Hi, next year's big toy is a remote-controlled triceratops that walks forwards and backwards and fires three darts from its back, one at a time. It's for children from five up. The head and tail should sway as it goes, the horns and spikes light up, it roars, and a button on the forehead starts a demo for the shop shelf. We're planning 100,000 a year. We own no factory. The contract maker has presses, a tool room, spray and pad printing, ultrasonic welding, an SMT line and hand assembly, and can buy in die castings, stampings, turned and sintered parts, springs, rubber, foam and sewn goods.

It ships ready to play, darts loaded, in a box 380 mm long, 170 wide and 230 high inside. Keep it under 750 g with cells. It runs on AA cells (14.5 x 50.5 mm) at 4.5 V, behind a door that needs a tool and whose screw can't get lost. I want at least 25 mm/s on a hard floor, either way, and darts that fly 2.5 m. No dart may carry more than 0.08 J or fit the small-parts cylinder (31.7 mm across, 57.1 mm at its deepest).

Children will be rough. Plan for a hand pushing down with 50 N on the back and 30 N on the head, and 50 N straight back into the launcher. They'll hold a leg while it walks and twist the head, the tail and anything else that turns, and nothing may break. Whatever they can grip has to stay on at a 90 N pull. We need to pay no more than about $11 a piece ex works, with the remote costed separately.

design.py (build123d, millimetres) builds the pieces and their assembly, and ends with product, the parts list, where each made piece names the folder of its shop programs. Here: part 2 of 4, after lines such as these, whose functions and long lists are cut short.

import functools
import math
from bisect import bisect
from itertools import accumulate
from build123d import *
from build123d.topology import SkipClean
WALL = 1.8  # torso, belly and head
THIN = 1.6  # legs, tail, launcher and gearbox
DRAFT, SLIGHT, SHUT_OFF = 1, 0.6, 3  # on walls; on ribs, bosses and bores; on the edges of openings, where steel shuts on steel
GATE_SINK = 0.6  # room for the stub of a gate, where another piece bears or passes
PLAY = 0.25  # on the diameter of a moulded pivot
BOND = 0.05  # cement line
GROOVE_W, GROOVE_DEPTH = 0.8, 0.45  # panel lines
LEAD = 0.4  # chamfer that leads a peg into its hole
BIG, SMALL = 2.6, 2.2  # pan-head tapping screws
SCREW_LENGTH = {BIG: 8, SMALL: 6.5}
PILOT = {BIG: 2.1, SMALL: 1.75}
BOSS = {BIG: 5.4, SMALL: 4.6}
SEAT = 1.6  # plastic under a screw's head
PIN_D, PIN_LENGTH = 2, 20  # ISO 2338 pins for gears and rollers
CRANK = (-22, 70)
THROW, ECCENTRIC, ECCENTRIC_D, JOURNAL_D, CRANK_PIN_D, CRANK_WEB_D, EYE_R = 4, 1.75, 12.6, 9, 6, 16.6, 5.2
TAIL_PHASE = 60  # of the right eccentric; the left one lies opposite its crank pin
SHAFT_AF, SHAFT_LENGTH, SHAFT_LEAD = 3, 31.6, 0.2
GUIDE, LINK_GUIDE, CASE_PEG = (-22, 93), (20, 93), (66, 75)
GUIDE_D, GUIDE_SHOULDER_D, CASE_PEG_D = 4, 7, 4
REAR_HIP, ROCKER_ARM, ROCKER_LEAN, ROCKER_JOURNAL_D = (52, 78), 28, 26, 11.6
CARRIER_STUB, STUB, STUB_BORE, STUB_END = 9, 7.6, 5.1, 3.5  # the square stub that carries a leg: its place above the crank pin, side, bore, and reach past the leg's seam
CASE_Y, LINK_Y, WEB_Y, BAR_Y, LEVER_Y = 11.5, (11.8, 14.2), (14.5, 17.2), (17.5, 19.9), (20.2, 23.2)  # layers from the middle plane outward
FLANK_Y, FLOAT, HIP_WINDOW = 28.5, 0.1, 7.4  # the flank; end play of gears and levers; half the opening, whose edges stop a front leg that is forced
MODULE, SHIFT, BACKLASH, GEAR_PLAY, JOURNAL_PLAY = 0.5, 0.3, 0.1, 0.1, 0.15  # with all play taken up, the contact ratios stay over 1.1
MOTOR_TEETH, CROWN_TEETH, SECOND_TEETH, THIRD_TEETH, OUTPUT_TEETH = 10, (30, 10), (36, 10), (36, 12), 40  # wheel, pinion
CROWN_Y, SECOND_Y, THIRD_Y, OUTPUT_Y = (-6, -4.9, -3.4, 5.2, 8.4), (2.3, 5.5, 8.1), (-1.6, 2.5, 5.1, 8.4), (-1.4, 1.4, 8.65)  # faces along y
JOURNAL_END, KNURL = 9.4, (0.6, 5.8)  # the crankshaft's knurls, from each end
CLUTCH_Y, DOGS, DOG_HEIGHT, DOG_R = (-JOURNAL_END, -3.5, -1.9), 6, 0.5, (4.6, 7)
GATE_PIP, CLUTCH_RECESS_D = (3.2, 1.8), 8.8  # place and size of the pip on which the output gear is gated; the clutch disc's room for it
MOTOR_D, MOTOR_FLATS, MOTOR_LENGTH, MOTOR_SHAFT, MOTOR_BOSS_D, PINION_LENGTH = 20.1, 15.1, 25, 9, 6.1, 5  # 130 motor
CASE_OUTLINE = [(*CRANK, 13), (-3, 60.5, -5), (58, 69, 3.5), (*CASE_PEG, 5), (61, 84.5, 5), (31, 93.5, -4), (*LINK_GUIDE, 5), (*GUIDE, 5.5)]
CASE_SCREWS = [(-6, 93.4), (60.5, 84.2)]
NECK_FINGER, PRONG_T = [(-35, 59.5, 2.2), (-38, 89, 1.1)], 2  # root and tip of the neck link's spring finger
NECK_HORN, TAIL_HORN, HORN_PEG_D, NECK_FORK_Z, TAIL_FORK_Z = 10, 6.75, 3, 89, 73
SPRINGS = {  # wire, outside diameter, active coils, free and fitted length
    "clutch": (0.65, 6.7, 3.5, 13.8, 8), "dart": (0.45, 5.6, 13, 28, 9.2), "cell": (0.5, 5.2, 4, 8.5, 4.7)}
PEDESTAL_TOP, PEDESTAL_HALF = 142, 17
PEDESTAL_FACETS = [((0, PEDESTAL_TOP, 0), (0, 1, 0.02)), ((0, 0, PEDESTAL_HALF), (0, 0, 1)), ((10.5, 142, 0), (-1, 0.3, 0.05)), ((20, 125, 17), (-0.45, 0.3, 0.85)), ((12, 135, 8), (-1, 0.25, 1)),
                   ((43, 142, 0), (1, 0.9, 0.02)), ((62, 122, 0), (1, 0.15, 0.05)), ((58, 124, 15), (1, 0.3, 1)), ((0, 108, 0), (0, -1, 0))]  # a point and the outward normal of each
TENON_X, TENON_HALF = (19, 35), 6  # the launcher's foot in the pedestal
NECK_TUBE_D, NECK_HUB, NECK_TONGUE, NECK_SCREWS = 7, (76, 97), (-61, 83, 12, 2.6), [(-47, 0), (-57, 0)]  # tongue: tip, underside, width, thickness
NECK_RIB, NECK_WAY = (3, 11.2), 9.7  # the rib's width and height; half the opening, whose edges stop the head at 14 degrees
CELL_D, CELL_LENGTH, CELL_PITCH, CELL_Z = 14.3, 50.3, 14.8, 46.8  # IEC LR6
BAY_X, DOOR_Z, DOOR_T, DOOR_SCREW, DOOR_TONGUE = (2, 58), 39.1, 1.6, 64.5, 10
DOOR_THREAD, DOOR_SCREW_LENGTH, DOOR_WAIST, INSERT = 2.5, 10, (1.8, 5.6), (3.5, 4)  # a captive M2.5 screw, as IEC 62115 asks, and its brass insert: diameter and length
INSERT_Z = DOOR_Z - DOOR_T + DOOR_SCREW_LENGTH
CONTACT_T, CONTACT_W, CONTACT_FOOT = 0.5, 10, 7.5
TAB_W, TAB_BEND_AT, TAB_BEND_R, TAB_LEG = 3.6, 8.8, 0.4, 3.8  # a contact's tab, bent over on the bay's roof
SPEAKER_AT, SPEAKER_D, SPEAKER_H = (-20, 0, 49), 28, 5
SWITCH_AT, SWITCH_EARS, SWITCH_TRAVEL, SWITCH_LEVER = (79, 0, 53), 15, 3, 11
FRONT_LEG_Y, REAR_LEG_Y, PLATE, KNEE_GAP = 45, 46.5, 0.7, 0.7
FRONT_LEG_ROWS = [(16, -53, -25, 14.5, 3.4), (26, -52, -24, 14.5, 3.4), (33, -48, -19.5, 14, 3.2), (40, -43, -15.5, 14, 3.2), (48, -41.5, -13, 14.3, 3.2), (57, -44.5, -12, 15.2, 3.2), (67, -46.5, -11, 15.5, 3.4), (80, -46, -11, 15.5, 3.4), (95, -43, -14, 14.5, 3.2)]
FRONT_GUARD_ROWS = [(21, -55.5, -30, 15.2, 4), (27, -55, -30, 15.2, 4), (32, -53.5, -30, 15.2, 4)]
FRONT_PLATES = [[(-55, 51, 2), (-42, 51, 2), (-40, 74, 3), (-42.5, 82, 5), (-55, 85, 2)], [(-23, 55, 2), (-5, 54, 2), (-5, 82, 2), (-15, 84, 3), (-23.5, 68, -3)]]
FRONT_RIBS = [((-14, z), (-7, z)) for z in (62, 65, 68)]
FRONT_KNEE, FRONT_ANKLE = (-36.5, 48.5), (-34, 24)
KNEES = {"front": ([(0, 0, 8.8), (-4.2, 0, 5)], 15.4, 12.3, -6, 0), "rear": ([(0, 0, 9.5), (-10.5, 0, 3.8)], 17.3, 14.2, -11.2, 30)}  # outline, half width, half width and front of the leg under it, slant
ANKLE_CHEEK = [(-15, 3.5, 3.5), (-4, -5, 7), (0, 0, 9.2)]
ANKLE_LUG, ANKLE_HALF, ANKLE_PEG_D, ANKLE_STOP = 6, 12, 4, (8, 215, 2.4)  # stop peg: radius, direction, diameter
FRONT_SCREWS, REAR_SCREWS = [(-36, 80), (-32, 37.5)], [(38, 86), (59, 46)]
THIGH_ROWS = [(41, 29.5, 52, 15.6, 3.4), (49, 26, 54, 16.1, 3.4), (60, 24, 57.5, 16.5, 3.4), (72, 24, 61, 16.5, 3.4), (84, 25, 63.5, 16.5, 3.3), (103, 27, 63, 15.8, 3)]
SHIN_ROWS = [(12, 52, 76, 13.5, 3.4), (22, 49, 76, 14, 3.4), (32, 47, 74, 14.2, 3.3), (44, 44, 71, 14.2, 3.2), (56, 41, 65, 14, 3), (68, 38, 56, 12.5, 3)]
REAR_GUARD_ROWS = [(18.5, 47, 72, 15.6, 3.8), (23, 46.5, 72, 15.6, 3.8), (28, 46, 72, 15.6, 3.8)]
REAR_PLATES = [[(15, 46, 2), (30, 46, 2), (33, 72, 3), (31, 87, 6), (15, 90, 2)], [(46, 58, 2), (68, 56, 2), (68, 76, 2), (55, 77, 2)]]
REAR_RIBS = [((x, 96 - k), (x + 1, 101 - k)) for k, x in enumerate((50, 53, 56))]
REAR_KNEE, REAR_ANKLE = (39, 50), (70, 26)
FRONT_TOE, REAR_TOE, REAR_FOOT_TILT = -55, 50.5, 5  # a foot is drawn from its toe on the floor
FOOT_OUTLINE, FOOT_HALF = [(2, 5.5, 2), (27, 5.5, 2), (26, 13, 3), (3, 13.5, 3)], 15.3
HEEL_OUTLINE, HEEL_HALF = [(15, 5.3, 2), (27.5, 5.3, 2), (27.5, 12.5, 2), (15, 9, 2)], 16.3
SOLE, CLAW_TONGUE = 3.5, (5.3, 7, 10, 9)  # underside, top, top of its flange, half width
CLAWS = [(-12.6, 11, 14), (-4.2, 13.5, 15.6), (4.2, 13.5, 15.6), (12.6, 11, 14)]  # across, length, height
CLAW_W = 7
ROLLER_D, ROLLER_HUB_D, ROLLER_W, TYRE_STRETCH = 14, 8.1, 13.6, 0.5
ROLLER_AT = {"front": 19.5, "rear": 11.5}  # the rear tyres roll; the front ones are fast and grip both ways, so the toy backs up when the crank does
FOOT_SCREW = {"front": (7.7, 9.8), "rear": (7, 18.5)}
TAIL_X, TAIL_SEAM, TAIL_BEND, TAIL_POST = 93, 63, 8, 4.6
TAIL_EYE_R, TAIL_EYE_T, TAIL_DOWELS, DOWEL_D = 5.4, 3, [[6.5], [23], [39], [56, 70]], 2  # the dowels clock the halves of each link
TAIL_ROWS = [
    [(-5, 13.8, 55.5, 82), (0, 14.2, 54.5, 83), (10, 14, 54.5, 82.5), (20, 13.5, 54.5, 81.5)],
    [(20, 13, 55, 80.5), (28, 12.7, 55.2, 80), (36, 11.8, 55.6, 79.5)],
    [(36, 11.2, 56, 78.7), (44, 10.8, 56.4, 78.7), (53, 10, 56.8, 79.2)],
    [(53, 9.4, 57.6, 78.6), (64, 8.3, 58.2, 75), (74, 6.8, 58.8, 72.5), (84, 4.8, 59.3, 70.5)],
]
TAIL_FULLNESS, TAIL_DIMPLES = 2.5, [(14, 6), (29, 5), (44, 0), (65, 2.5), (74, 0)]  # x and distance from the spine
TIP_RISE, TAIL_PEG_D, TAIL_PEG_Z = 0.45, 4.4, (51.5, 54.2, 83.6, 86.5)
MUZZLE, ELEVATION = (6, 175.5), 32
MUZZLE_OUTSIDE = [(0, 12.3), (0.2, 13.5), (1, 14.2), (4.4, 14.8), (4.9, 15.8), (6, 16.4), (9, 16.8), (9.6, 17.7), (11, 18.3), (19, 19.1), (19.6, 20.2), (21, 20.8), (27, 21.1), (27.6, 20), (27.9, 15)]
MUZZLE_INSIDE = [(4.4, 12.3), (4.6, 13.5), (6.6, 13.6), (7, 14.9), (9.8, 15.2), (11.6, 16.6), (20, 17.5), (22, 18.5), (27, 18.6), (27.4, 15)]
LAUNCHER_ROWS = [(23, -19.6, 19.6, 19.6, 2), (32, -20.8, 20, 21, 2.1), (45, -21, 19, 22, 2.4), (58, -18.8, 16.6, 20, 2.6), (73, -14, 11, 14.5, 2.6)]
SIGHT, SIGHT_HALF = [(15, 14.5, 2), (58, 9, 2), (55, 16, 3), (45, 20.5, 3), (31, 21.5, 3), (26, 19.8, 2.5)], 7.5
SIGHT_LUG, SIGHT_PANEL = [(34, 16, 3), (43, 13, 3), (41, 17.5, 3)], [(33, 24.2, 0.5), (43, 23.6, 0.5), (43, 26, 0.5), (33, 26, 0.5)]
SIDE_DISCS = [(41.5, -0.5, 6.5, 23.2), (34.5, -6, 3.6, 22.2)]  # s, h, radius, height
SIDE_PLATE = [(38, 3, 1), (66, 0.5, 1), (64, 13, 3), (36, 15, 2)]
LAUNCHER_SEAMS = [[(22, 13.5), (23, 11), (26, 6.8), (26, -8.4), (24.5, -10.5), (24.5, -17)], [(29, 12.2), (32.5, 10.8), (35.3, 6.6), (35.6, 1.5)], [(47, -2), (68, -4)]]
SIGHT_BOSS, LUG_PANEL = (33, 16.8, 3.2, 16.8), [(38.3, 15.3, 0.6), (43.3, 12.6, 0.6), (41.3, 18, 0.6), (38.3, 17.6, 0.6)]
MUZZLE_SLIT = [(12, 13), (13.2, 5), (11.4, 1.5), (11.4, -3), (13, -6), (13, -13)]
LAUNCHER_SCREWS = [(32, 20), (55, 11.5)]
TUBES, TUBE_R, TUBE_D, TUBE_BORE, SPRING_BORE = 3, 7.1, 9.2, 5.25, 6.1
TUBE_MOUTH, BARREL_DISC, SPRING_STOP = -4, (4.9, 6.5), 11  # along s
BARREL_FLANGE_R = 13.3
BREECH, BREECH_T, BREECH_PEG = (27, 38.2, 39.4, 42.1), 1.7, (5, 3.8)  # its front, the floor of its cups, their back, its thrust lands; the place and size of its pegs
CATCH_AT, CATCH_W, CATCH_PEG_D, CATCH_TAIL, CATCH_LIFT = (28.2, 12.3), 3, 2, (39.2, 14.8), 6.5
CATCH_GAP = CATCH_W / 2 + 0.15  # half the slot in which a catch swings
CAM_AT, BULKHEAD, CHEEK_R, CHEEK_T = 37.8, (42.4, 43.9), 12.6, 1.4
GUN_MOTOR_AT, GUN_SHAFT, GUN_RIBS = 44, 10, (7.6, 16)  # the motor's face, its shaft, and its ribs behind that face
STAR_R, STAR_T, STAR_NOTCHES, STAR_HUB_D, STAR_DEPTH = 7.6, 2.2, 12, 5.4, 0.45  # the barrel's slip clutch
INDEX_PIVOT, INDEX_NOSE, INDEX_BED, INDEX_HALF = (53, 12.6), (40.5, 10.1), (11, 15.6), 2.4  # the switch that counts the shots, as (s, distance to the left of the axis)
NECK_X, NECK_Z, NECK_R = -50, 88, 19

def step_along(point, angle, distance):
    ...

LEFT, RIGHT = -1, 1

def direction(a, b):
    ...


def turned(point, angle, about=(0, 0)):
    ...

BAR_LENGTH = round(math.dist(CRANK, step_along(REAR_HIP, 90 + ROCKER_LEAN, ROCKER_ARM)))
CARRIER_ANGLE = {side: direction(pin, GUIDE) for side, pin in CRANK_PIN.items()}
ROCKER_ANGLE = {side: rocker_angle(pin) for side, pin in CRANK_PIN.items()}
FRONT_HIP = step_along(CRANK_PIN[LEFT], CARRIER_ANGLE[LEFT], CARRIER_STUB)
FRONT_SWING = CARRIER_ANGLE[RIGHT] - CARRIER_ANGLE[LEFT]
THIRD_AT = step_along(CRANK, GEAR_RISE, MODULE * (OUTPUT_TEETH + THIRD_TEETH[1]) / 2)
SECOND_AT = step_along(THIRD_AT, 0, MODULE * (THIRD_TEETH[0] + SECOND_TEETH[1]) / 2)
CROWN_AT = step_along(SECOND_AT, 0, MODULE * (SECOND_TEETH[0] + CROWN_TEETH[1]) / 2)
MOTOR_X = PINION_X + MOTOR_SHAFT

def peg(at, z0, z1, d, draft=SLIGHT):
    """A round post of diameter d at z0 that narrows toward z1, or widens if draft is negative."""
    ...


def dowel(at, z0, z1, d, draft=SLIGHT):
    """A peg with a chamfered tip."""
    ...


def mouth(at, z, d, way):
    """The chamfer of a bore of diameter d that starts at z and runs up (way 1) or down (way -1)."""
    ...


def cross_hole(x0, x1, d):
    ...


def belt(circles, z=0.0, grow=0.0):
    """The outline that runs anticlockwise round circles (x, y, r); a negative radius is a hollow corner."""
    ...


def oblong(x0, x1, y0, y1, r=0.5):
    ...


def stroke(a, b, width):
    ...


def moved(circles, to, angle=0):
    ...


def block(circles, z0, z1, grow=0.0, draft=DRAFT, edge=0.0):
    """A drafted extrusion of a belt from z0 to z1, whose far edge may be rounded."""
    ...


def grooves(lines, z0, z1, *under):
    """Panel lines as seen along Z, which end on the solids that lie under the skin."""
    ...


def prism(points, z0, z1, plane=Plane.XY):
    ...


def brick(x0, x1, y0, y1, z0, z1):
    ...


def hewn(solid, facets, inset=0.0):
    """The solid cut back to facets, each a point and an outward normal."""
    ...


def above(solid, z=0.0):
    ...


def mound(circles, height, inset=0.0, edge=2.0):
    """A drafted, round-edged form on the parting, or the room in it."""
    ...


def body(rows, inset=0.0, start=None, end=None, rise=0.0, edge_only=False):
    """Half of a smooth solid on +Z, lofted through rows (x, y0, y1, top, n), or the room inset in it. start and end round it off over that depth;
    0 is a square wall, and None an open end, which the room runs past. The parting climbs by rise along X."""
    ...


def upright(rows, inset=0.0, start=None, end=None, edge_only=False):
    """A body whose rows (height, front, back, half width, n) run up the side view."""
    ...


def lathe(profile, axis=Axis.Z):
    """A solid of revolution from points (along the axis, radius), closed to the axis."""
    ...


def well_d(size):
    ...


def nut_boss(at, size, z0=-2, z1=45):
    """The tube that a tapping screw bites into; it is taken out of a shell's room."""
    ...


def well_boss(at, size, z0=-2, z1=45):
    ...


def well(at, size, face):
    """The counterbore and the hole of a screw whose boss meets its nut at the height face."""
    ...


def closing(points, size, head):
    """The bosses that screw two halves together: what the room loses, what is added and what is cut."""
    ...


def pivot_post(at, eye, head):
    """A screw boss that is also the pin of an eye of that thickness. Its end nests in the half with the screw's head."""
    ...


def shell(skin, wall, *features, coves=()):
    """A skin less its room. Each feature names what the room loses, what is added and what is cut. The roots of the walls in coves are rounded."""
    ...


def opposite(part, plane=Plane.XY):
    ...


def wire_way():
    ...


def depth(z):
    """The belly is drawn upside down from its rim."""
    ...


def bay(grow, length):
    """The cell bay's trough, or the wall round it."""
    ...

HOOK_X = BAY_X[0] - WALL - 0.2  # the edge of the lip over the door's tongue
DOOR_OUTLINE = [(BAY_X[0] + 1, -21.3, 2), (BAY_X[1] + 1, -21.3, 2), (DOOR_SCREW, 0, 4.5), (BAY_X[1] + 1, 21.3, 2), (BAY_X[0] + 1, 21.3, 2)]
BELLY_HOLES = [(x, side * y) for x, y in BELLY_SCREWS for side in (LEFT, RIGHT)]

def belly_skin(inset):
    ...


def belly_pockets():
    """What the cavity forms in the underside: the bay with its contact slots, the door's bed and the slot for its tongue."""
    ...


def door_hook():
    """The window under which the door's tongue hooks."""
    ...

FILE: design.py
def make_belly():
    rim, switch, bush = depth(SPEAKER_AT[2]), depth(SWITCH_AT[2]), depth(TAIL_PEG_Z[1]) + 0.1
    cradle = peg(SPEAKER_AT, rim - 2, 35, SPEAKER_D + 3, -SLIGHT) - peg(SPEAKER_AT, rim, 0, SPEAKER_D + 0.2, -SLIGHT) - peg(SPEAKER_AT, 0, 36, SPEAKER_D - 3)
    bosses = [cradle, *(well_boss(p, BIG) for p in BELLY_HOLES), peg((DOOR_SCREW, 0), depth(INSERT_Z), 35, 2 * INSERT[0], -SLIGHT), peg((TAIL_X, 0), bush, 30, TAIL_PEG_D + 3.2, -SLIGHT) - peg((TAIL_X, 0), bush, 30, TAIL_PEG_D + PLAY + 0.05),
              *(nut_boss((SWITCH_AT[0], side * SWITCH_EARS / 2), SMALL, switch) for side in (LEFT, RIGHT))]
    grille = [peg(step_along(SPEAKER_AT, 360 * k / count, r), rim + 0.5, 40, 2.4, 0) for r, count in ((0, 1), (4.6, 6), (9.2, 12)) for k in range(count)]
    cuts = [*grille, *(cut for p in BELLY_HOLES for cut in well(p, BIG, 0)), *belly_pockets(), peg((DOOR_SCREW, 0), depth(INSERT_Z), 35, DOOR_THREAD + 0.2, -SLIGHT), peg((DOOR_SCREW, 0), 15, depth(INSERT_Z) + INSERT[1], INSERT[0], 0),
            door_hook(), block(oblong(SWITCH_AT[0] - 2, SWITCH_AT[0] + 2, -3.4, 3.4), switch + 2, 35, draft=0)]
    return shell(belly_skin, WALL, (bosses, [], cuts), coves=[bay(WALL - 0.2, WALL), cradle])


def make_battery_door():
    with BuildPart() as door:
        add(block(DOOR_OUTLINE, 0, -DOOR_T, edge=0.5))
        with BuildSketch():
            with Locations((HOOK_X, 0)):
                RectangleRounded(4.4, DOOR_TONGUE, 0.8)
        extrude(amount=0.2 - DOOR_T)  # the tongue that hooks into the belly
        with Locations((sum(BAY_X) / 2, 0, 0)):
            with GridLocations(30, 1, 2, 1):
                Box(1.2, 2.8 * CELL_PITCH, 0.8)  # ribs under the cells
        with Locations((DOOR_SCREW, 0)):
            Hole(DOOR_WAIST[0] / 2 + 0.1)  # the screw is driven through once; then its thread keeps it in the door
    return door.part


def contact_plate(bridge, top):
    with BuildPart() as plate:
        with BuildSketch():
            with Locations((0, CONTACT_W / 2)):
                RectangleRounded(CONTACT_W + CELL_PITCH * bridge, CONTACT_W / 2 + CONTACT_FOOT, 1, align=(Align.CENTER, Align.MAX))
            Rectangle(TAB_W, top, align=(Align.CENTER, Align.MIN))
        extrude(amount=CONTACT_T)
    return plate.part


def tab_leg():
    """The end of a contact's tab, with the hole for a wire."""
    with BuildPart() as leg:
        with BuildSketch() as outline:
            Rectangle(TAB_W, TAB_LEG, align=(Align.CENTER, Align.MIN))
            fillet(outline.vertices().group_by(Axis.Y)[-1], 1)
            with Locations((0, TAB_LEG - 2)):
                Circle(0.6, mode=Mode.SUBTRACT)
        extrude(amount=CONTACT_T)
    return leg.part


def contact(bridge):
    """It slides into a slot of the cell bay; its tab goes through the roof and is bent over, which keeps it there."""
    hinge_line = Axis((0, TAB_BEND_AT, CONTACT_T + TAB_BEND_R), (1, 0, 0))
    with BuildPart() as plate:
        add(contact_plate(bridge, TAB_BEND_AT))
        revolve(plate.faces().sort_by(Axis.Y)[-1], hinge_line, 90)
        add((Pos(0, TAB_BEND_AT) * tab_leg()).rotate(hinge_line, 90))
    return plate.part


def make_end_contact():
    return contact(False)


def make_bridge_contact():
    return contact(True)


def coil(kind):
    wire, outside, _, _, fitted = SPRINGS[kind]
    with BuildPart() as spring:
        with BuildSketch():
            Circle(outside / 2)
            Circle(outside / 2 - wire, mode=Mode.SUBTRACT)
        extrude(amount=fitted)
    return spring.part


def make_cell_spring():
    return coil("cell")


# ================================================================ gearbox and linkage
def spur(teeth, z0, z1):
    """Involute teeth with one tooth on +X. Pinions are shifted outward and wheels inward."""
    shift, pitch, pressure = SHIFT if teeth < 20 else -SHIFT, MODULE * teeth / 2, math.radians(20)
    base, root, tip = pitch * math.cos(pressure), pitch + MODULE * (shift - 1.25), pitch + MODULE * (shift + 1)
    involute = lambda r: math.tan(angle := math.acos(min(base / r, 1))) - angle
    half = lambda r: math.degrees((MODULE * (math.pi / 2 + 2 * shift * math.tan(pressure)) - BACKLASH / 2) / (2 * pitch) + involute(pitch) - involute(r))
    edges = []
    for k in range(teeth):
        on = lambda r, turn: Vector(*step_along((0, 0), 360 * k / teeth + turn, r), z0)
        rising, falling = ([on(r, way * half(r)) for r in (root, (root + tip) / 2, tip)] for way in (-1, 1))
        edges += [Edge.make_three_point_arc(*rising), Edge.make_line(rising[2], falling[2]), Edge.make_three_point_arc(*falling[::-1]), Edge.make_line(falling[0], on(root, 360 / teeth - half(root)))]
    return Solid.extrude(Face(Wire(edges)), (0, 0, z1 - z0))


def make_motor_pinion():
    with BuildPart() as pinion:
        add(spur(MOTOR_TEETH, 0, PINION_LENGTH))
        Hole((PIN_D - 0.04) / 2)  # pressed onto the knurl of the motor's shaft
    return pinion.part


def make_crown_gear():
    back, front, rim, shoulder, end = CROWN_Y
    teeth, pitch = CROWN_TEETH[0], MODULE * CROWN_TEETH[0] / 2
    top = -MODULE * (MOTOR_TEETH / 2 + SHIFT - 1)
    with BuildPart() as gear:
        add(lathe([(back, pitch + 0.9), (rim, pitch + 0.9), (rim, pitch - 0.3), (front, pitch - 0.3), (front, 3.3), (shoulder, 3.2)]))
        tooth = prism([(-0.51, rim - 0.1), (0.51, rim - 0.1), (0.1, top), (-0.1, top)], pitch - 0.2, pitch + 0.8, Plane.YZ)
        add([tooth.rotate(Axis.Z, 360 * k / teeth) for k in range(teeth)])
        add(spur(CROWN_TEETH[1], shoulder, end))
        Hole((PIN_D + GEAR_PLAY) / 2)
    return gear.part


def cluster(teeth, low, middle, high, end=None):
    with BuildPart() as gear:
        add([spur(teeth[1], low, middle), spur(teeth[0], middle, high)])
        if end:
            add(peg((0, 0), high, end, 4))
        Hole((PIN_D + GEAR_PLAY) / 2)
    return gear.part


def make_second_gear():
    return cluster(SECOND_TEETH, *SECOND_Y)


def make_third_gear():
    return cluster(THIRD_TEETH, *THIRD_Y)


def dogs(root, tip, turn):
    """The clutch's teeth, with flanks of 45 degrees. When a leg is held, the output gear rides up them against its spring, at about 0.11 N m."""
    def section(r):
        half, run = r * math.tan(math.pi / DOGS / 2) - 0.02, DOG_HEIGHT / 2
        return Wire.make_polygon([(r, -half - run, root), (r, half + run, root), (r, half - run, tip), (r, run - half, tip)])
    dog = Solid.make_loft([section(r) for r in DOG_R], True)
    return [dog.rotate(Axis.Z, turn + 360 * k / DOGS) for k in range(DOGS)]


def make_output_gear():
    """It turns and slides freely on the corners of the crankshaft. Its hub meets the right crank just after the dogs have parted, which keeps it off the third gear."""
    low, high, end = OUTPUT_Y
    with BuildPart() as gear:
        add([spur(OUTPUT_TEETH, low, high), peg((0, 0), high, end, 5.3, SLIGHT), *dogs(low, low - DOG_HEIGHT, 0), peg((GATE_PIP[0], 0), low, low - DOG_HEIGHT, GATE_PIP[1], SHUT_OFF)])
        Hole((SHAFT_AF / math.cos(math.pi / 6) + GEAR_PLAY) / 2)
    return gear.part


def hexagon(across, z0, z1):
    return prism([step_along((0, 0), 60 * k, across / math.sqrt(3)) for k in range(6)], z0, z1)


def make_clutch_disc():
    end, back, face = CLUTCH_Y
    with BuildPart() as disc:
        add([lathe([(end, 3.1), (back, 3.2), (back, 7.6), (face, 7.6)]), *dogs(face, face + DOG_HEIGHT, 180 / DOGS)])
        add([hexagon(SHAFT_AF + 0.12, end, face), peg((0, 0), face, face - GATE_SINK, CLUTCH_RECESS_D)], mode=Mode.SUBTRACT)
    return disc.part


def make_clutch_spring():
    return coil("clutch")


def make_crankshaft():
    """Its ends are chamfered, and knurled to bite into the cranks."""
    with BuildPart() as shaft:
        with BuildSketch():
            RegularPolygon(SHAFT_AF / 2, 6, major_radius=False)
        extrude(amount=SHAFT_LENGTH / 2, both=True)
        end, r = SHAFT_LENGTH / 2, SHAFT_AF / 2 - SHAFT_LEAD
        add(lathe([(-end, r), (1 - end, r + 1), (end - 1, r + 1), (end, r)]), mode=Mode.INTERSECT)
    return shaft.part


def crank_centres(side):
    return step_along((0, 0), 0 if side == LEFT else TAIL_PHASE, ECCENTRIC), (side * THROW, 0)


def crank_cores(side, grow=0.0):
    """The holes that keep a crank's walls even."""
    eccentric, pin = crank_centres(side)
    spots = [step_along(eccentric, direction((0, 0), eccentric) + turn, 3.6) for turn in (-60, 0, 60)]
    return [*(peg(at, WEB_Y[1], LINK_Y[0] + 1.2 - grow, 2.6 + grow, 0) for at in spots if math.dist(at, pin) > CRANK_PIN_D / 2 + 1.6), peg(pin, LEVER_Y[1] + FLOAT, WEB_Y[0] - grow, PILOT[BIG] + 0.05 + grow)]


def crank(side):
    """Journal, eccentric, web and crank pin, drawn outward along Z."""
    eccentric, pin = crank_centres(side)
    with BuildPart() as part:
        add([peg((0, 0), WEB_Y[0], WEB_Y[1], CRANK_WEB_D, 0), peg(eccentric, WEB_Y[0], LINK_Y[0], ECCENTRIC_D, 0), peg((0, 0), LINK_Y[0], JOURNAL_END, JOURNAL_D, 0)])
        add(dowel(pin, WEB_Y[1], LEVER_Y[1] + FLOAT, CRANK_PIN_D + 0.05))
        add(hexagon(SHAFT_AF - 0.06, 0, SHAFT_LENGTH / 2), mode=Mode.SUBTRACT)
        add(crank_cores(side), mode=Mode.SUBTRACT)
    return part.part


def make_left_crank():
    return crank(LEFT)


def make_right_crank():
    return opposite(crank(RIGHT))


GEAR_PINS, GEAR_PIN_Y = (CROWN_AT, SECOND_AT, THIRD_AT), -9.7
MOTOR_Z = CROWN_AT[1]


def case_skin(inset):
    return mound(CASE_OUTLINE, CASE_Y, inset, 1.2)


def case_notches():
    """The window in the rim for the motor's wires."""
    return [block(oblong(MOTOR_X + 27.5, MOTOR_X + 31, MOTOR_Z + 5, MOTOR_Z + 20), -1, 1.8)]


def case_half(side):
    rear, floor = MOTOR_X + MOTOR_LENGTH, CASE_Y - 1
    faces = (-CROWN_Y[0], -SECOND_Y[0], -THIRD_Y[0]) if side == LEFT else (CROWN_Y[-1], SECOND_Y[-1], THIRD_Y[-1])
    bosses = [peg(at, face + FLOAT, 12, 4.4, -SLIGHT) for at, face in zip(GEAR_PINS, faces)]
    bosses += [block(oblong(MOTOR_X - 1.4, MOTOR_X - 0.1, MOTOR_Z - 14, MOTOR_Z + 16), -2, 12, draft=-SLIGHT), block(oblong(rear + 0.1, rear + 1.4, MOTOR_Z - 4.8, MOTOR_Z + 4.8), -2, 12, draft=-SLIGHT)]
    bosses += [block(oblong(x, x + 1.2, MOTOR_Z - 14, MOTOR_Z + 16), MOTOR_FLATS / 2 + 0.05, 12, draft=-SLIGHT) for x in (MOTOR_X + 3, MOTOR_X + 16)]
    bosses += [block(stroke(CASE_SCREWS[1], step_along(CASE_SCREWS[1], 40, 5), 7), -2, 12, draft=-SLIGHT)] * (side == RIGHT)  # joins the screw's well to the corner
    shoulder, hip_end = LEVER_Y[0] - FLOAT, FLANK_Y - 1.5
    added = [peg(GUIDE, floor, shoulder, GUIDE_SHOULDER_D + 0.05), dowel(GUIDE, shoulder, FLANK_Y - WALL - 0.3, GUIDE_D + 0.05), dowel(LINK_GUIDE, floor, LINK_Y[1] + 0.2, BOSS[BIG] + 0.05), dowel(CASE_PEG, floor, CASE_Y + 3, CASE_PEG_D + 0.05)]
    added += [dowel(REAR_HIP, floor, hip_end, STUB_BORE + 0.4), *(block(stroke(step_along(REAR_HIP, turn, 3.8), step_along(REAR_HIP, turn, -3.8), 1.3), floor, shoulder, draft=SLIGHT) for turn in (0, 90))]  # the rocker's peg; the ribs are its shoulder
    cuts = [peg(CRANK, 5, 15, JOURNAL_D + JOURNAL_PLAY, 0), peg(GUIDE, 9, shoulder - THIN, 4), peg(GUIDE, 9, LEVER_Y[1], 1.8), peg(LINK_GUIDE, 16, 5, PILOT[BIG] + 0.1), peg(REAR_HIP, hip_end, CASE_Y + 1, 2.7), *case_notches()]
    cuts += [peg(at, -GEAR_PIN_Y if side == LEFT else GEAR_PIN_Y + PIN_LENGTH + 0.2, -3, PIN_D + 0.01, -SLIGHT) for at in GEAR_PINS]  # the pins sit tight at both ends
    cuts += [mouth(at, face + FLOAT, PIN_D + 0.1, 1) for at, face in zip(GEAR_PINS, faces)]
    cuts += [Solid.make_cylinder(MOTOR_BOSS_D / 2 + 0.05, MOTOR_LENGTH + 4, Plane((MOTOR_X - 2, MOTOR_Z, 0), x_dir=(0, 0, -1), z_dir=(1, 0, 0)))]
    with BuildPart() as case:
        add(shell(case_skin, THIN, closing(CASE_SCREWS, SMALL, side == RIGHT), (bosses, [], [])))
        add(added)
        add(peg(LINK_GUIDE, floor, CASE_Y - 4, BOSS[BIG]))
        if side == LEFT:  # the second gear's boss reaches over the parting
            add([peg(at, 0.5, face + FLOAT, 4.35) for at, face in zip(GEAR_PINS, faces) if face < 0])
        add(cuts, mode=Mode.SUBTRACT)
    return case.part


def make_gearbox_left():
    return case_half(LEFT)


def make_gearbox_right():
    return opposite(case_half(RIGHT))


def link(side):
    """A flat slider that the eccentric moves to and fro; its fork swings the neck (left) or the tail (right).
    The fork sits on a springy arm (about 2 N/mm), which gives when a hand turns head or tail as far as the torso allows."""
    low, high = LINK_Y
    x, z, reach = (NECK_X, NECK_FORK_Z, NECK_HORN) if side == LEFT else (TAIL_X, TAIL_FORK_Z, TAIL_HORN)
    gap, (root, tip) = HORN_PEG_D / 2 + 0.15, NECK_FINGER
    if side == LEFT:
        arm = [stroke((CRANK[0] - 2, root[1]), root[:2], 4.5), NECK_FINGER, oblong(x - gap - PRONG_T, tip[0] + 0.5, z - 1.8, z + 1.8)]
    else:
        path = [LINK_GUIDE, (58, 88), (x - 9, z)]
        arm = [*(stroke(a, b, 5) for a, b in zip(path, path[1:])), oblong(x - 9, x + gap + PRONG_T, z - 1.8, z + 1.8)]
    slot = lambda at, d: stroke((at[0] - ECCENTRIC - 0.2, at[1]), (at[0] + ECCENTRIC + 0.2, at[1]), d)
    flat = lambda circles: block(circles, low, high, draft=0)
    with BuildPart() as slider:
        add([flat([(CRANK[0], CRANK[1] - (3.8 if side == LEFT else 2), 8.8), (CRANK[0], CRANK[1] + 2, 8.8)]), flat(stroke((CRANK[0], CRANK[1] + 8), GUIDE, 8)), flat(stroke(GUIDE, LINK_GUIDE, 7))])
        add([flat(slot(GUIDE, GUIDE_SHOULDER_D + 4)), flat(slot(LINK_GUIDE, BOSS[BIG] + 4)), *map(flat, arm)])
        add([block(oblong(at, at + PRONG_T - 0.05, z - 1.5, z + 1.5, 0.3), low + 0.5, reach - 2.2, draft=SLIGHT) for at in (x - gap - PRONG_T + 0.05, x + gap)])
        add([flat(stroke((CRANK[0], CRANK[1] - 2), (CRANK[0], CRANK[1] + 2), ECCENTRIC_D + PLAY)), flat(slot(GUIDE, GUIDE_SHOULDER_D + PLAY)), flat(slot(LINK_GUIDE, BOSS[BIG] + PLAY))], mode=Mode.SUBTRACT)
    return slider.part


def make_neck_link():
    return link(LEFT)


def make_tail_link():
    return opposite(link(RIGHT))


def make_side_bar():
    with BuildPart() as bar:
        with BuildSketch(Plane.XY.offset(BAR_Y[0])):
            SlotCenterPoint((BAR_LENGTH / 2, 0), (0, 0), 5.5)
            with Locations((0, 0), (BAR_LENGTH, 0)):
                Circle(EYE_R)
                Circle((CRANK_PIN_D + PLAY) / 2, mode=Mode.SUBTRACT)
        extrude(amount=BAR_Y[1] - BAR_Y[0])
    return bar.part


def stub(at, leg_y):
    """The square stub that carries a leg; its bore, and the pilot of the screw that goes across it in the leg's seam."""
    post = block(moved(oblong(-STUB / 2, STUB / 2, -STUB / 2, STUB / 2, 0.8), at), leg_y + STUB_END, LEVER_Y[1] - 1, draft=-SLIGHT)
    return post.chamfer(LEAD, None, post.faces().sort_by(Axis.Z)[-1].edges()), [peg(at, leg_y - STUB_END, LEVER_Y[0] - 1, STUB_BORE, -SLIGHT), stub_pilot(at, leg_y)]


def stub_pilot(at, leg_y, reach=STUB):
    return Pos(*at, leg_y) * Rot(0, 0, 90) * cross_hole(-STUB / 2 - 0.1, reach, PILOT[BIG])


def make_leg_carrier():
    """It rides on the crank pin at its origin, under a washer-head screw, and slides on the guide pin."""
    span = math.dist(CRANK, GUIDE)
    post, bores = stub((CARRIER_STUB, 0), FRONT_LEG_Y)
    with BuildPart() as carrier:
        add([block([(0, 0, EYE_R), (CARRIER_STUB, 0, 6.2)], *LEVER_Y, draft=0), block([(CARRIER_STUB, 0, 6), (span + THROW, 0, 4.6)], *LEVER_Y, draft=0), post])
        add([*bores, peg((0, 0), *LEVER_Y, CRANK_PIN_D + PLAY, 0), block(stroke((span - THROW - 0.2, 0), (span + THROW + 0.2, 0), GUIDE_D + PLAY), *LEVER_Y, draft=0)], mode=Mode.SUBTRACT)
    return carrier.part


def make_hip_rocker():
    """It turns on the gearbox's peg and in the torso's flank."""
    post, bores = stub((0, 0), REAR_LEG_Y)
    with BuildPart() as rocker:
        add([block([(0, 0, 7.2), (ROCKER_ARM, 0, 4.4)], *LEVER_Y, draft=0), post, dowel((0, 0), LEVER_Y[1], FLANK_Y + 0.3, ROCKER_JOURNAL_D)])
        add(dowel((ROCKER_ARM, 0), LEVER_Y[0], BAR_Y[0] - FLOAT, CRANK_PIN_D, 0))
        add([*bores, peg((ROCKER_ARM, 0), BAR_Y[0] - FLOAT, LEVER_Y[1], PILOT[BIG], 0)], mode=Mode.SUBTRACT)
    return rocker.part


def make_neck_pivot():
    """The upright tube that turns in the torso, with the horn for the fork and the tongue that carries the head."""
    tip, under, width, thick = NECK_TONGUE
    top = under + thick
    with BuildPart() as pivot:
        add([block([(0, 0, 6.2), (tip + width / 2, 0, width / 2)], under, top, draft=0), block([(0, 0, 5.5), (0, -NECK_HORN, 2.6)], under, top, draft=0)])
        add([peg((0, 0), under, NECK_HUB[0], 10), peg((0, 0), top, NECK_HUB[1], 10), peg((0, 0), NECK_HUB[0], NECK_HUB[0] - 2.5, NECK_TUBE_D, 0), peg((0, 0), NECK_HUB[1], NECK_HUB[1] + 2.5, NECK_TUBE_D, 0)])
        add([peg((0, -NECK_HORN), top, NECK_FORK_Z + 4.5, HORN_PEG_D), *(peg(at, top, under + NECK_RIB[1], BOSS[BIG]) for at in NECK_SCREWS)])
        add(block(stroke((-4, 0), NECK_SCREWS[1], NECK_RIB[0]), top, under + NECK_RIB[1] - 0.1))
        add([peg((0, 0), NECK_HUB[0] - 3, NECK_HUB[1] + 3, 4.6), *(peg(at, under, under + NECK_RIB[1] + 1, PILOT[BIG] - 0.1, -SLIGHT) for at in NECK_SCREWS)], mode=Mode.SUBTRACT)
    return pivot.part


# ================================================================ legs and feet: X along the body, Y up, Z outward from the leg's own middle
SHOULDER, HAUNCH = {"end": 10, "edge_only": True}, {"start": 0, "end": 12, "edge_only": True}  # how the thighs are rounded off


def knee_core(kind, inset=0.0):
    """The part of the leg that a knee cap wraps round, in the cap's coordinates."""
    _, _, half, front, _ = KNEES[kind]
    section = [(front + 3.5, -10, 3.8), (30, -10, 3.5), (30, half - 3.5, 3.5), (front + 4.1, half - 3.5, 3.5)]
    return Plane.XZ * block(section, -20, 20, -inset, 0)


def knee_place(kind):
    return Pos(FRONT_KNEE if kind == "front" else REAR_KNEE) * Rot(0, 0, KNEES[kind][4])


def knee_pocket(kind, inset):
    return knee_place(kind) * (block(KNEES[kind][0], -2, 25, KNEE_GAP + inset, -0.7) - knee_core(kind, inset))


def knee_seat(kind):
    return knee_place(kind) * (block(KNEES[kind][0], 0, 25, -0.5) & knee_core(kind))


def knee_cap(kind):
    outline, half, *_ = KNEES[kind]
    with BuildPart() as cap:
        add(block(outline, 0, half, draft=SLIGHT, edge=2.6))
        add(block([(0, 0, outline[0][2] - 2.4)], half - 1, half + 0.7, edge=0.5))
        add(knee_core(kind, -BOND), mode=Mode.SUBTRACT)
    return cap.part


def make_front_knee_cap():
    return knee_cap("front")


def make_rear_knee_cap():
    return knee_cap("rear")


def armour(rows, plates, ribs, **ends):
    """The seam round a thigh's front plate, its raised plates, and the grooves between its ribs."""
    proud, sunk = upright(rows, -PLATE, **ends), upright(rows, 0.35, **ends)
    return [block(plates[0], -0.5, 25, 1, -SLIGHT) - sunk], [proud & block(plate, 0, 25) for plate in plates], [block(stroke(a, b, 1.4), -0.5, 25, draft=-SLIGHT) - sunk for a, b in ribs]


HIPS = {"front": Pos(FRONT_HIP) * Rot(0, 0, CARRIER_ANGLE[LEFT] - 90), "rear": Pos(REAR_HIP) * Rot(0, 0, ROCKER_ANGLE[LEFT] - 90)}  # X points back along the hip screw
HIP_SEAT = STUB / 2 + SEAT


def hip_socket(kind, inset=0.0):
    return HIPS[kind] * block(oblong(-STUB / 2, STUB / 2, -STUB / 2, STUB / 2, 0.8), -STUB_END, 25, 0.05 + inset, -SLIGHT)


def hip_notches(kind):
    """The hip screw's hole and the way to its head, from behind along the seam"""
    return [HIPS[kind] * cross_hole(STUB / 2 - 1, HIP_SEAT + 1, BIG + 0.3), HIPS[kind] * cross_hole(HIP_SEAT, 20, well_d(BIG))]


def hip_feature(kind, inner):
    """The inner half has the socket for the stub; the outer one, the other half of the screw's seat and a rib for the stub to stop on."""
    if inner:
        return [hip_socket(kind, THIN + 0.1)], [], [hip_socket(kind), *hip_notches(kind)]
    ribs = [block(oblong(STUB / 2 + 0.25, HIP_SEAT + 0.1, -5.5, 5.5), -2, 25, draft=-SLIGHT), block(oblong(-3.5, HIP_SEAT - 0.5, -0.6, 0.6), STUB_END + 0.05, 25, draft=-SLIGHT)]
    return [HIPS[kind] * rib for rib in ribs], [], hip_notches(kind)


def shin_cut():
    """All that lies under the open lower edge of the front shin."""
    x, z = FRONT_ANKLE
    return block([(x - 30, 0, 1), (x + 20, 0, 1), (x + 20, z - 2.6, 1), (x - 30, z - 0.6, 1)], 16, -2, -0.4, -SHUT_OFF)


def ankle_cheek():
    return block(moved(ANKLE_CHEEK, FRONT_ANKLE), 0, ANKLE_HALF + 3.5, edge=1.2)


@functools.cache
def front_leg_skin(inset):
    with BuildPart() as skin:
        add(upright(FRONT_LEG_ROWS, inset, **SHOULDER))
        add(upright(FRONT_GUARD_ROWS, inset, end=0 if inset else 1.5, edge_only=True))
        if not inset:
            seam, plates, ribs = armour(FRONT_LEG_ROWS, FRONT_PLATES, FRONT_RIBS, **SHOULDER)
            add(seam, mode=Mode.SUBTRACT)
            add([*plates, ankle_cheek()])
            add(ribs, mode=Mode.SUBTRACT)
            add(block(stroke(step_along(FRONT_KNEE, 10, 9), step_along(FRONT_KNEE, 10, 25), 1), -1, 25, draft=-SLIGHT) - upright(FRONT_LEG_ROWS, 0.6, **SHOULDER), mode=Mode.SUBTRACT)
            add(knee_seat("front"))
        add(knee_pocket("front", inset), mode=Mode.SUBTRACT)
    return skin.part


def ankle_room():
    """The room for the foot's lug, which opens downward."""
    x, z = FRONT_ANKLE
    return block([(x - 12, z - 1, 4), (x, z - 10, ANKLE_LUG + 1), (x, z, ANKLE_LUG + 1)], -1, ANKLE_HALF + 0.3)

@functools.cache
def front_leg_half(inner):
    wall, (stop_r, stop_angle, stop_d) = ANKLE_HALF + 0.3, ANKLE_STOP
    with BuildPart() as leg:
        add(shell(front_leg_skin, THIN, closing(FRONT_SCREWS, SMALL, inner), hip_feature("front", inner)))
        add([shin_cut(), ankle_room()], mode=Mode.SUBTRACT)
        add(above(ankle_cheek(), wall))
        add(block([(*FRONT_ANKLE, 7.2)], wall + 2, wall + 3.8, edge=0.5))
        add(block([(*FRONT_ANKLE, 4.4)], wall + 3, wall + 4.25, edge=0.35))
        add([peg(FRONT_ANKLE, wall + 1, wall - 3, ANKLE_PEG_D, 0), peg(step_along(FRONT_ANKLE, stop_angle, stop_r), wall + 1, wall - 2, stop_d, 0)])
    return leg.part


def roller_axis(kind):
    return ROLLER_AT[kind], ROLLER_D / 2


def foot_notches(kind):
    """The openings in a foot's rim for the tyre and the claws' tongue."""
    x, z = roller_axis(kind)
    return [block(oblong(x - 7.1, x + 7.1, 0, z - 0.1), ROLLER_W / 2 + 0.6, -1, draft=-SHUT_OFF), block(oblong(-2, THIN + 0.5, CLAW_TONGUE[0], CLAW_TONGUE[1] + 0.1, 0.2), CLAW_TONGUE[3] + 0.1, -1, draft=-SHUT_OFF)]


def foot_features(kind, head):
    """The foot's screw, and what carries its tyre: the root of a fixed hub in front, a socket for the roller's pin behind."""
    axle = roller_axis(kind)
    if kind == "front":
        carrier = peg(axle, ROLLER_W / 2 + 0.3, 20, ROLLER_HUB_D + 0.6, -SLIGHT)
    else:
        carrier = peg(axle, ROLLER_W / 2 + 0.3, 20, PIN_D + 3, -SLIGHT) - peg(axle, 0, PIN_LENGTH / 2 + 0.3, PIN_D + 0.1, 0) - mouth(axle, ROLLER_W / 2 + 0.3, PIN_D, 1)
    bosses, added, cuts = closing([FOOT_SCREW[kind]], SMALL, head)
    return [carrier, *bosses], added, [*cuts, *foot_notches(kind)]


FOOT_ANKLE = (FRONT_ANKLE[0] - FRONT_TOE, FRONT_ANKLE[1])


@functools.cache
def front_foot_skin(inset):
    swept = moved([turned(ANKLE_CHEEK[0], FRONT_SWING), ANKLE_CHEEK[1], turned(ANKLE_CHEEK[1], FRONT_SWING), (4, 0, 9.2)], FOOT_ANKLE)
    with BuildPart() as skin:
        add([mound(FOOT_OUTLINE, FOOT_HALF, inset, 1.6), mound(HEEL_OUTLINE, HEEL_HALF, inset, 1)])
        add(mound([(10, 12, 5), (FOOT_ANKLE[0], 12, ANKLE_LUG), (*FOOT_ANKLE, ANKLE_LUG)], 15, inset, 0))
        add(block(swept, ANKLE_HALF - inset, 20, 0.4 + inset, -1), mode=Mode.SUBTRACT)
        add(brick(0, 40, 17 - inset, 40, ANKLE_HALF - inset, 20), mode=Mode.SUBTRACT)
        if not inset:
            add(block([(28, 1.9, 1.6), (27.5, 4, 1.6)], 0, 2, edge=0.5))  # heel skid
    return skin.part


def front_foot_half(head):
    stop_r, stop_angle, stop_d = ANKLE_STOP
    slot = stroke(*(step_along(FOOT_ANKLE, stop_angle + turn, stop_r) for turn in (0, FRONT_SWING)), stop_d + 0.25)
    with BuildPart() as foot:
        add(shell(front_foot_skin, THIN, foot_features("front", head), ([], [], [peg(FOOT_ANKLE, 5, 20, ANKLE_PEG_D + PLAY, 0), block(slot, 9, 20, draft=0)])))
        add(dowel(roller_axis("front"), ROLLER_W / 2 + 0.6, 0.05, ROLLER_HUB_D + 0.1))  # half of the tyre's hub
        add(peg(roller_axis("front"), 0, FOOT_HALF - THIN, ROLLER_HUB_D - 3), mode=Mode.SUBTRACT)
    return foot.part


def make_front_foot_left():
    return front_foot_half(False)


def make_front_foot_right():
    return opposite(front_foot_half(True))


REAR_FOOT = Pos(REAR_TOE + ROLLER_AT["rear"], ROLLER_D / 2) * Rot(0, 0, REAR_FOOT_TILT) * Pos(-ROLLER_AT["rear"], -ROLLER_D / 2)


@functools.cache
def rear_leg_skin(inset):
    with BuildPart() as skin:
        add(upright(THIGH_ROWS, inset, **HAUNCH))
        if not inset:
            seam, plates, ribs = armour(THIGH_ROWS, REAR_PLATES, REAR_RIBS, **HAUNCH)
            add(seam, mode=Mode.SUBTRACT)
            add(plates)
            add(ribs, mode=Mode.SUBTRACT)
        add(upright(SHIN_ROWS, inset, start=0, end=0))
        add([REAR_FOOT * mound(FOOT_OUTLINE, FOOT_HALF, inset, 1.6), REAR_FOOT * mound(HEEL_OUTLINE, HEEL_HALF, inset, 1)])
        add(mound([(REAR_ANKLE[0] + 1, 16, 8), (*REAR_ANKLE, 10.5)], 16.4, inset, 2.4))
        if not inset:
            add(upright(REAR_GUARD_ROWS, start=1.5, end=1.5, edge_only=True))
            add([block([(*REAR_ANKLE, 7.4)], 16, 17.2, edge=0.6), block([(*REAR_ANKLE, 4.6)], 16.5, 17.9, edge=0.5)])
            add(knee_seat("rear"))
        add(knee_pocket("rear", inset), mode=Mode.SUBTRACT)
    return skin.part


@functools.cache
def rear_leg_half(inner):
    foot = [[REAR_FOOT * shape for shape in shapes] for shapes in foot_features("rear", inner)]
    return shell(rear_leg_skin, THIN, closing(REAR_SCREWS, SMALL, inner), foot, hip_feature("rear", inner))


def make_front_left_leg_outer():
    return front_leg_half(False)


def make_front_left_leg_inner():
    return opposite(front_leg_half(True))


def make_front_right_leg_outer():
    return opposite(front_leg_half(False))


def make_front_right_leg_inner():
    return front_leg_half(True)


def make_rear_left_leg_outer():
    return rear_leg_half(False)


def make_rear_left_leg_inner():
    return opposite(rear_leg_half(True))


def make_rear_right_leg_outer():
    return opposite(rear_leg_half(False))


def make_rear_right_leg_inner():
    return rear_leg_half(True)


def claw_rooms(grow=0.0):
    return [block([(3 - length, y, 0.8), (-3.4, y, 1.7)], SOLE - 1, height - 3.2 + grow, grow) for y, length, height in CLAWS]


def make_claws():
    """Four hollow claws on a bar, upright, with the foot's toe at x = 0."""
    low, top, flange, half = CLAW_TONGUE
    with BuildPart() as claws:
        for y, length, height in CLAWS:
            levels = [(SOLE, 0, 0), (SOLE + 4, 0.2, 0.1), (height - 3.5, 0.9, 0.25), (height - 1.6, 2.2, 0.45), (height - 0.4, 3.8, 0.8), (height, 5, 1.3)]  # height, setback of the tip, narrowing
            add(Solid.make_loft([belt([(tip - length + 2.2, y, 2.2 - thin * 0.8), (-2 - thin * 0.2, y - CLAW_W / 2 + 1.8, 1.8 - thin * 0.8), (-2 - thin * 0.2, y + CLAW_W / 2 - 1.8, 1.8 - thin * 0.8)], z) for z, tip, thin in levels], True))
        add(block(oblong(-3.4, -0.4, -12, 12, 1), SOLE, 11))
        add(claw_rooms(), mode=Mode.SUBTRACT)
        add(brick(-1, THIN + 1.6, -half, half, low, top))
        add(brick(THIN + 0.3, THIN + 1.6, -half, half, low, flange))
    return claws.part


def make_roller():
    with BuildPart() as roller:
        add([dowel((0, 0), 0, way * ROLLER_W / 2, ROLLER_HUB_D) for way in (1, -1)])
        Hole((PIN_D + 0.2) / 2)
    return roller.part


def make_tyre():
    """It is crowned, and stretched onto its hub."""
    r, half = ROLLER_D / 2, ROLLER_W / 2 - 0.2
    with BuildPart() as tyre:
        add(lathe([(-half, r - 0.6), (0.4 - half, r - 0.2), (0, r), (half - 0.4, r - 0.2), (half, r - 0.6)]))
        add([peg((0, 0), 0, way * half, ROLLER_HUB_D - TYRE_STRETCH, -SLIGHT) for way in (1, -1)], mode=Mode.SUBTRACT)
    return tyre.part


# ================================================================ tail: each half is drawn on its seam, the lower ones upside down
TIP = len(TAIL_ROWS) - 1
TAIL_POSTS = [(rows[-1][0] - TAIL_POST, 0) for rows in TAIL_ROWS[:TIP]]


def tail_rise(k, upper):
    return (TIP_RISE if upper else -TIP_RISE) * (k == TIP)


def tail_front(k):
    """The front wall of a link is cut to a V, so that it can swing until it meets the link before."""
    lean = math.tan(math.radians(DRAFT))
    vee = [((*step_along(TAIL_POSTS[k - 1], turn, TAIL_POST), 0), (*step_along((0, 0), turn, -1), lean)) for turn in (TAIL_BEND, -TAIL_BEND)]
    return [*vee, ((TAIL_ROWS[k][0][0] + 0.4, 0, 0), (-1, 0, lean))] * (k > 0)


@functools.cache
def tail_skin(k, upper, inset):
    rows = [(x, -half, half, top - TAIL_SEAM if upper else TAIL_SEAM - low, TAIL_FULLNESS) for x, half, low, top in TAIL_ROWS[k]]
    return hewn(body(rows, inset, end=4 if k == TIP else None, rise=tail_rise(k, upper)), tail_front(k), inset)


def fork_notch():
    """The opening in the tail's root for the link's fork."""
    return block(oblong(-12, 6.8, 3.2, 20), TAIL_FORK_Z + 3.5 - TAIL_SEAM, -1, draft=-SHUT_OFF)


def tail_half(k, upper):
    bosses, added, cuts = pivot_post(TAIL_POSTS[k], TAIL_EYE_T, not upper) if k < TIP else ([], [], [])
    front, rise = TAIL_ROWS[k][0][0], tail_rise(k, upper)
    for x in TAIL_DOWELS[k]:
        seam = rise * (x - front)
        bosses.append(peg((x, 0), seam - 3, seam + 25, DOWEL_D + (0.9 if upper else 1.9), -SLIGHT))
        (added if upper else cuts).append(dowel((x, 0), seam + 1, seam - 2, DOWEL_D, 0) if upper else peg((x, 0), seam - 2, seam + 2.2, DOWEL_D + 0.1, 0))
    if upper and k < TIP:  # a keel from dowel to post
        bosses.append(block(stroke((TAIL_DOWELS[k][0], 0), (TAIL_POSTS[k][0] - 3, 0), 0.9), TAIL_EYE_T + 0.3, 25, draft=-SLIGHT))
    if k == 0:
        shoulder, end = (abs(z - TAIL_SEAM) for z in (TAIL_PEG_Z[2:] if upper else TAIL_PEG_Z[1::-1]))
        added += [peg((0, 0), shoulder - 1.6, shoulder, TAIL_PEG_D + 2.4, 0), peg((0, 0), shoulder, end, TAIL_PEG_D, 0)]
        cuts += [peg((0, 0), shoulder - 4, end + 1, 1.8, 0)] + [fork_notch()] * upper
        if not upper:
            bosses.append(peg((0, -TAIL_HORN), -2, 12, HORN_PEG_D + 1, -SLIGHT))
            added += [peg((0, -TAIL_HORN), 0.5, TAIL_SEAM - TAIL_FORK_Z + over, d) for over, d in ((2.5, HORN_PEG_D + 0.95), (-2.5, HORN_PEG_D + 0.15))]
    elif upper:
        post = TAIL_POSTS[k - 1]
        eye = block([(*post, TAIL_EYE_R)], 0, TAIL_EYE_T, draft=0) + brick(post[0], front + 1.9, 0.9 - TAIL_EYE_R, TAIL_EYE_R - 0.9, 0, TAIL_EYE_T)
        added.append(hewn(eye, [((front, 0, 0), (rise, 0, -1))] * (k == TIP)))
        cuts.append(peg(post, -1, TAIL_EYE_T + 1, BOSS[SMALL] + PLAY, 0))
    if upper:
        spots = [(x, way * y) for x, y in TAIL_DIMPLES for way in (1, -1)[:1 + (y > 0)] if TAIL_ROWS[k][0][0] < x < TAIL_ROWS[k][-1][0]]
        cuts += [block(stroke((x - 1.6, y), (x + 1.6, y), 2.2), 2, 40, draft=-1) - tail_skin(k, True, 0.5) for x, y in spots]
    return shell(functools.partial(tail_skin, k, upper), THIN, (bosses, added, cuts))


def make_tail_root_upper():
    return tail_half(0, True)


def make_tail_root_lower():
    return tail_half(0, False)


def make_tail_second_upper():
    return tail_half(1, True)


def make_tail_second_lower():
    return tail_half(1, False)


def make_tail_third_upper():
    return tail_half(2, True)


def make_tail_third_lower():
    return tail_half(2, False)


def make_tail_tip_upper():
    return tail_half(3, True)


def make_tail_tip_lower():
    return tail_half(3, False)


# ================================================================ launcher: X back from the muzzle, Y above its axis, Z outward
LAUNCHER = Pos(MUZZLE) * Rot(0, 0, -ELEVATION)
ON_TORSO = LAUNCHER.inverse()


def pedestal_cut(inset):
    """What the pedestal takes from the launcher's underside."""
    (corner, top, _), (_, slope, _) = PEDESTAL_FACETS[5]
    on_slope = lambda z: (corner + slope * (top - z) - math.hypot(1, slope), z, 1)
    return ON_TORSO * block([(-5, top - 1, 1), (-5, 90, 1), on_slope(90), on_slope(top - 1)], -2, 30, 0.1 + inset, -SLIGHT)


def launcher_body(inset):
    return body(LAUNCHER_ROWS, inset, end=3, edge_only=True)


def muzzle(inset):
    """The stepped muzzle, or a room that lies so far between its outside and its inside."""
    if not inset:
        return above(lathe(MUZZLE_OUTSIDE, Axis.X))
    return above(lathe([(-1, MUZZLE_INSIDE[0][1] + THIN - inset), *((s, r + THIN - inset) for s, r in MUZZLE_INSIDE)], Axis.X), -1)


def sight_panel():
    return block(SIGHT_PANEL, -1, SIGHT_HALF - 2.5, draft=SHUT_OFF)


@functools.cache
def launcher_skin(inset):
    under = PEDESTAL_TOP - WALL - 0.1
    with BuildPart() as skin:
        add(hewn(launcher_body(inset), [((LAUNCHER_ROWS[0][0] + 1, 0, 0), (-1, 0, 0.02))]))
        add([muzzle(inset), mound(SIGHT, SIGHT_HALF, inset, 1.2)])
        if not inset:
            collar = lathe([(s, r - GROOVE_DEPTH) for s, r in MUZZLE_OUTSIDE[9:14]], Axis.X)
            add([grooves(LAUNCHER_SEAMS[:1], 9, 25, collar), grooves(LAUNCHER_SEAMS[1:], 9, 25, launcher_body(GROOVE_DEPTH))], mode=Mode.SUBTRACT)
            add([mound(SIGHT_LUG, 16, edge=1), launcher_body(-PLATE) & block(SIDE_PLATE, 0, 30), *(block([(s, h, r)], 16, top, edge=0.6) for s, h, r, top in SIDE_DISCS)])
            add(block([SIGHT_BOSS[:3]], 5, SIGHT_BOSS[3], edge=0.6))
            add([sight_panel(), block(LUG_PANEL, 16 - GROOVE_DEPTH, 17, draft=0) - launcher_body(-PLATE)], mode=Mode.SUBTRACT)
        add(pedestal_cut(inset), mode=Mode.SUBTRACT)
        add(ON_TORSO * mound(oblong(*TENON_X, under - THIN - 3 * inset, PEDESTAL_TOP + 5, 2 + inset / 2), TENON_HALF, inset, 1.5 * inset))
        if not inset:
            add(ON_TORSO * block(oblong(TENON_X[0] - 2.5, TENON_X[1] + 2.5, under - THIN, under), 0, TENON_HALF - 0.5))
    return skin.part


def muzzle_slit():
    edge = [(s + way * (0.6 if 0 < k < len(MUZZLE_SLIT) - 1 else 0.25), h) for way in (1, -1) for k, (s, h) in list(enumerate(MUZZLE_SLIT))[::way]]
    return prism(edge, 8, 25) - lathe([(s, r - 0.6) for s, r in MUZZLE_OUTSIDE[6:11]], Axis.X)


def launcher_half(side):
    face, cam = GUN_MOTOR_AT, CATCH_TAIL[1] - (CAM_AT - CATCH_AT[0]) * math.sin(math.radians(CATCH_LIFT))
    ribs = [block(oblong(face + s, face + s + 1.4, -13, 6.6), -2, 25, draft=-SLIGHT) for s in GUN_RIBS]
    seats = [Plane.YZ * block([(-3.5, -3, 1.6), (3.5, -3, 1.6), (4.9, 5.9, 0.15), (-4.9, 5.9, 0.15)], face, face + 24, draft=0)]
    bulkhead = block(oblong(BULKHEAD[0] + 0.1, BULKHEAD[1] - 0.1, -13, 30), -2, 25, draft=-SLIGHT)  # it takes the push of a hand that loads a dart
    bosses = [block(oblong(face + 24.1, face + 25.5, -4, 4), 4.6, 25, draft=-SLIGHT)]
    if side == LEFT:  # the flat cam that trips each catch as it comes round from above, and the bed of the index switch
        bosses.append(block(oblong(CAM_AT, CATCH_TAIL[0] + 0.4, -1, 8.5), cam, 25, draft=-SLIGHT))
        seats.append(block(oblong(BULKHEAD[0] - 1, face + 20, -INDEX_HALF - BOND, INDEX_HALF + BOND), INDEX_BED[1] + BOND, -3, draft=-SLIGHT))
    bosses += [rib - seats - cross_hole(CAM_AT, face + 1, 4.4) for rib in (*ribs, bulkhead)]
    tails, cups = CATCH_TAIL[1] + 0.45, TUBE_R + SPRING_BORE / 2 + 1.4
    sweep_room = lathe([(CATCH_TAIL[0] - 5, tails), (CATCH_TAIL[0] + 0.5, tails), (CATCH_TAIL[0] + 0.6, cups), (BULKHEAD[0], cups)], Axis.X) & brick(0, face, -20, -8, -1, 20)  # catches and cups pass over the floor
    return shell(launcher_skin, THIN, closing(LAUNCHER_SCREWS, SMALL, side == RIGHT), (bosses, [], [sweep_room, muzzle_slit(), ON_TORSO * wire_way()]), coves=[bulkhead, *ribs, pedestal_cut(THIN)])


def make_launcher_left():
    return launcher_half(LEFT)


def make_launcher_right():
    return opposite(launcher_half(RIGHT))


# The barrel's pieces are drawn along Z, back from the muzzle, with the top tube on +X.
def round_barrel(*shapes):
    return [shape.rotate(Axis.Z, 360 * k / TUBES) for k in range(TUBES) for shape in shapes]


def barrel_core(grow=0.0):
    return peg((0, 0), BREECH[0] - SCREW_LENGTH[SMALL] - 1.2 + grow, BARREL_DISC[0], 4.2 + grow, -SLIGHT)


def catch_slot():
    return block(oblong(TUBE_R + 1, 15, -CATCH_GAP, CATCH_GAP, 0.1), BARREL_DISC[1], BREECH[0] + 1, draft=-SLIGHT)


def make_barrel():
    tube, (front, back), end = (TUBE_R, 0), BARREL_DISC, BREECH[0]
    with BuildPart() as barrel:
        add(lathe([(0.6, 11.9), (front, 12.05), (front, BARREL_FLANGE_R), (back, BARREL_FLANGE_R)]) - peg((0, 0), front, 0, 21.6, -2))
        split(bisect_by=Plane.YZ.offset(BARREL_FLANGE_R - GATE_SINK), keep=Keep.BOTTOM)  # the flat for the gate
        add(peg((0, 0), back, end, 8.6))
        add(round_barrel(peg(tube, front, TUBE_MOUTH, TUBE_D), peg(tube, back, end, TUBE_D), block(oblong(TUBE_R + 2, CHEEK_R, -CATCH_GAP - CHEEK_T, CATCH_GAP + CHEEK_T), back, end, draft=SLIGHT)))
        add(round_barrel(peg(tube, SPRING_STOP, TUBE_MOUTH, TUBE_BORE, -SLIGHT), peg(tube, SPRING_STOP, end, SPRING_BORE, -SLIGHT), catch_slot()), mode=Mode.SUBTRACT)
        add(round_barrel(peg(tube, TUBE_MOUTH + 2, TUBE_MOUTH, 6.8, -5), mouth(tube, end, SPRING_BORE + 0.3, -1)), mode=Mode.SUBTRACT)
        add([peg((0, 0), end, end - SCREW_LENGTH[SMALL], PILOT[SMALL] + 0.05), barrel_core()], mode=Mode.SUBTRACT)  # for the breech's screw
        add(round_barrel(peg(step_along((0, 0), 180 / TUBES, BREECH_PEG[0]), end, end - 2.7, BREECH_PEG[1] + 0.1, 0)), mode=Mode.SUBTRACT)  # and its pegs
    return barrel.part


FINGER_RIB = [(STAR_R - STAR_DEPTH + 0.3, 0, 0.3), (STAR_R + 0.6, -0.7, 0.3), (STAR_R + 0.6, 0.7, 0.3)]
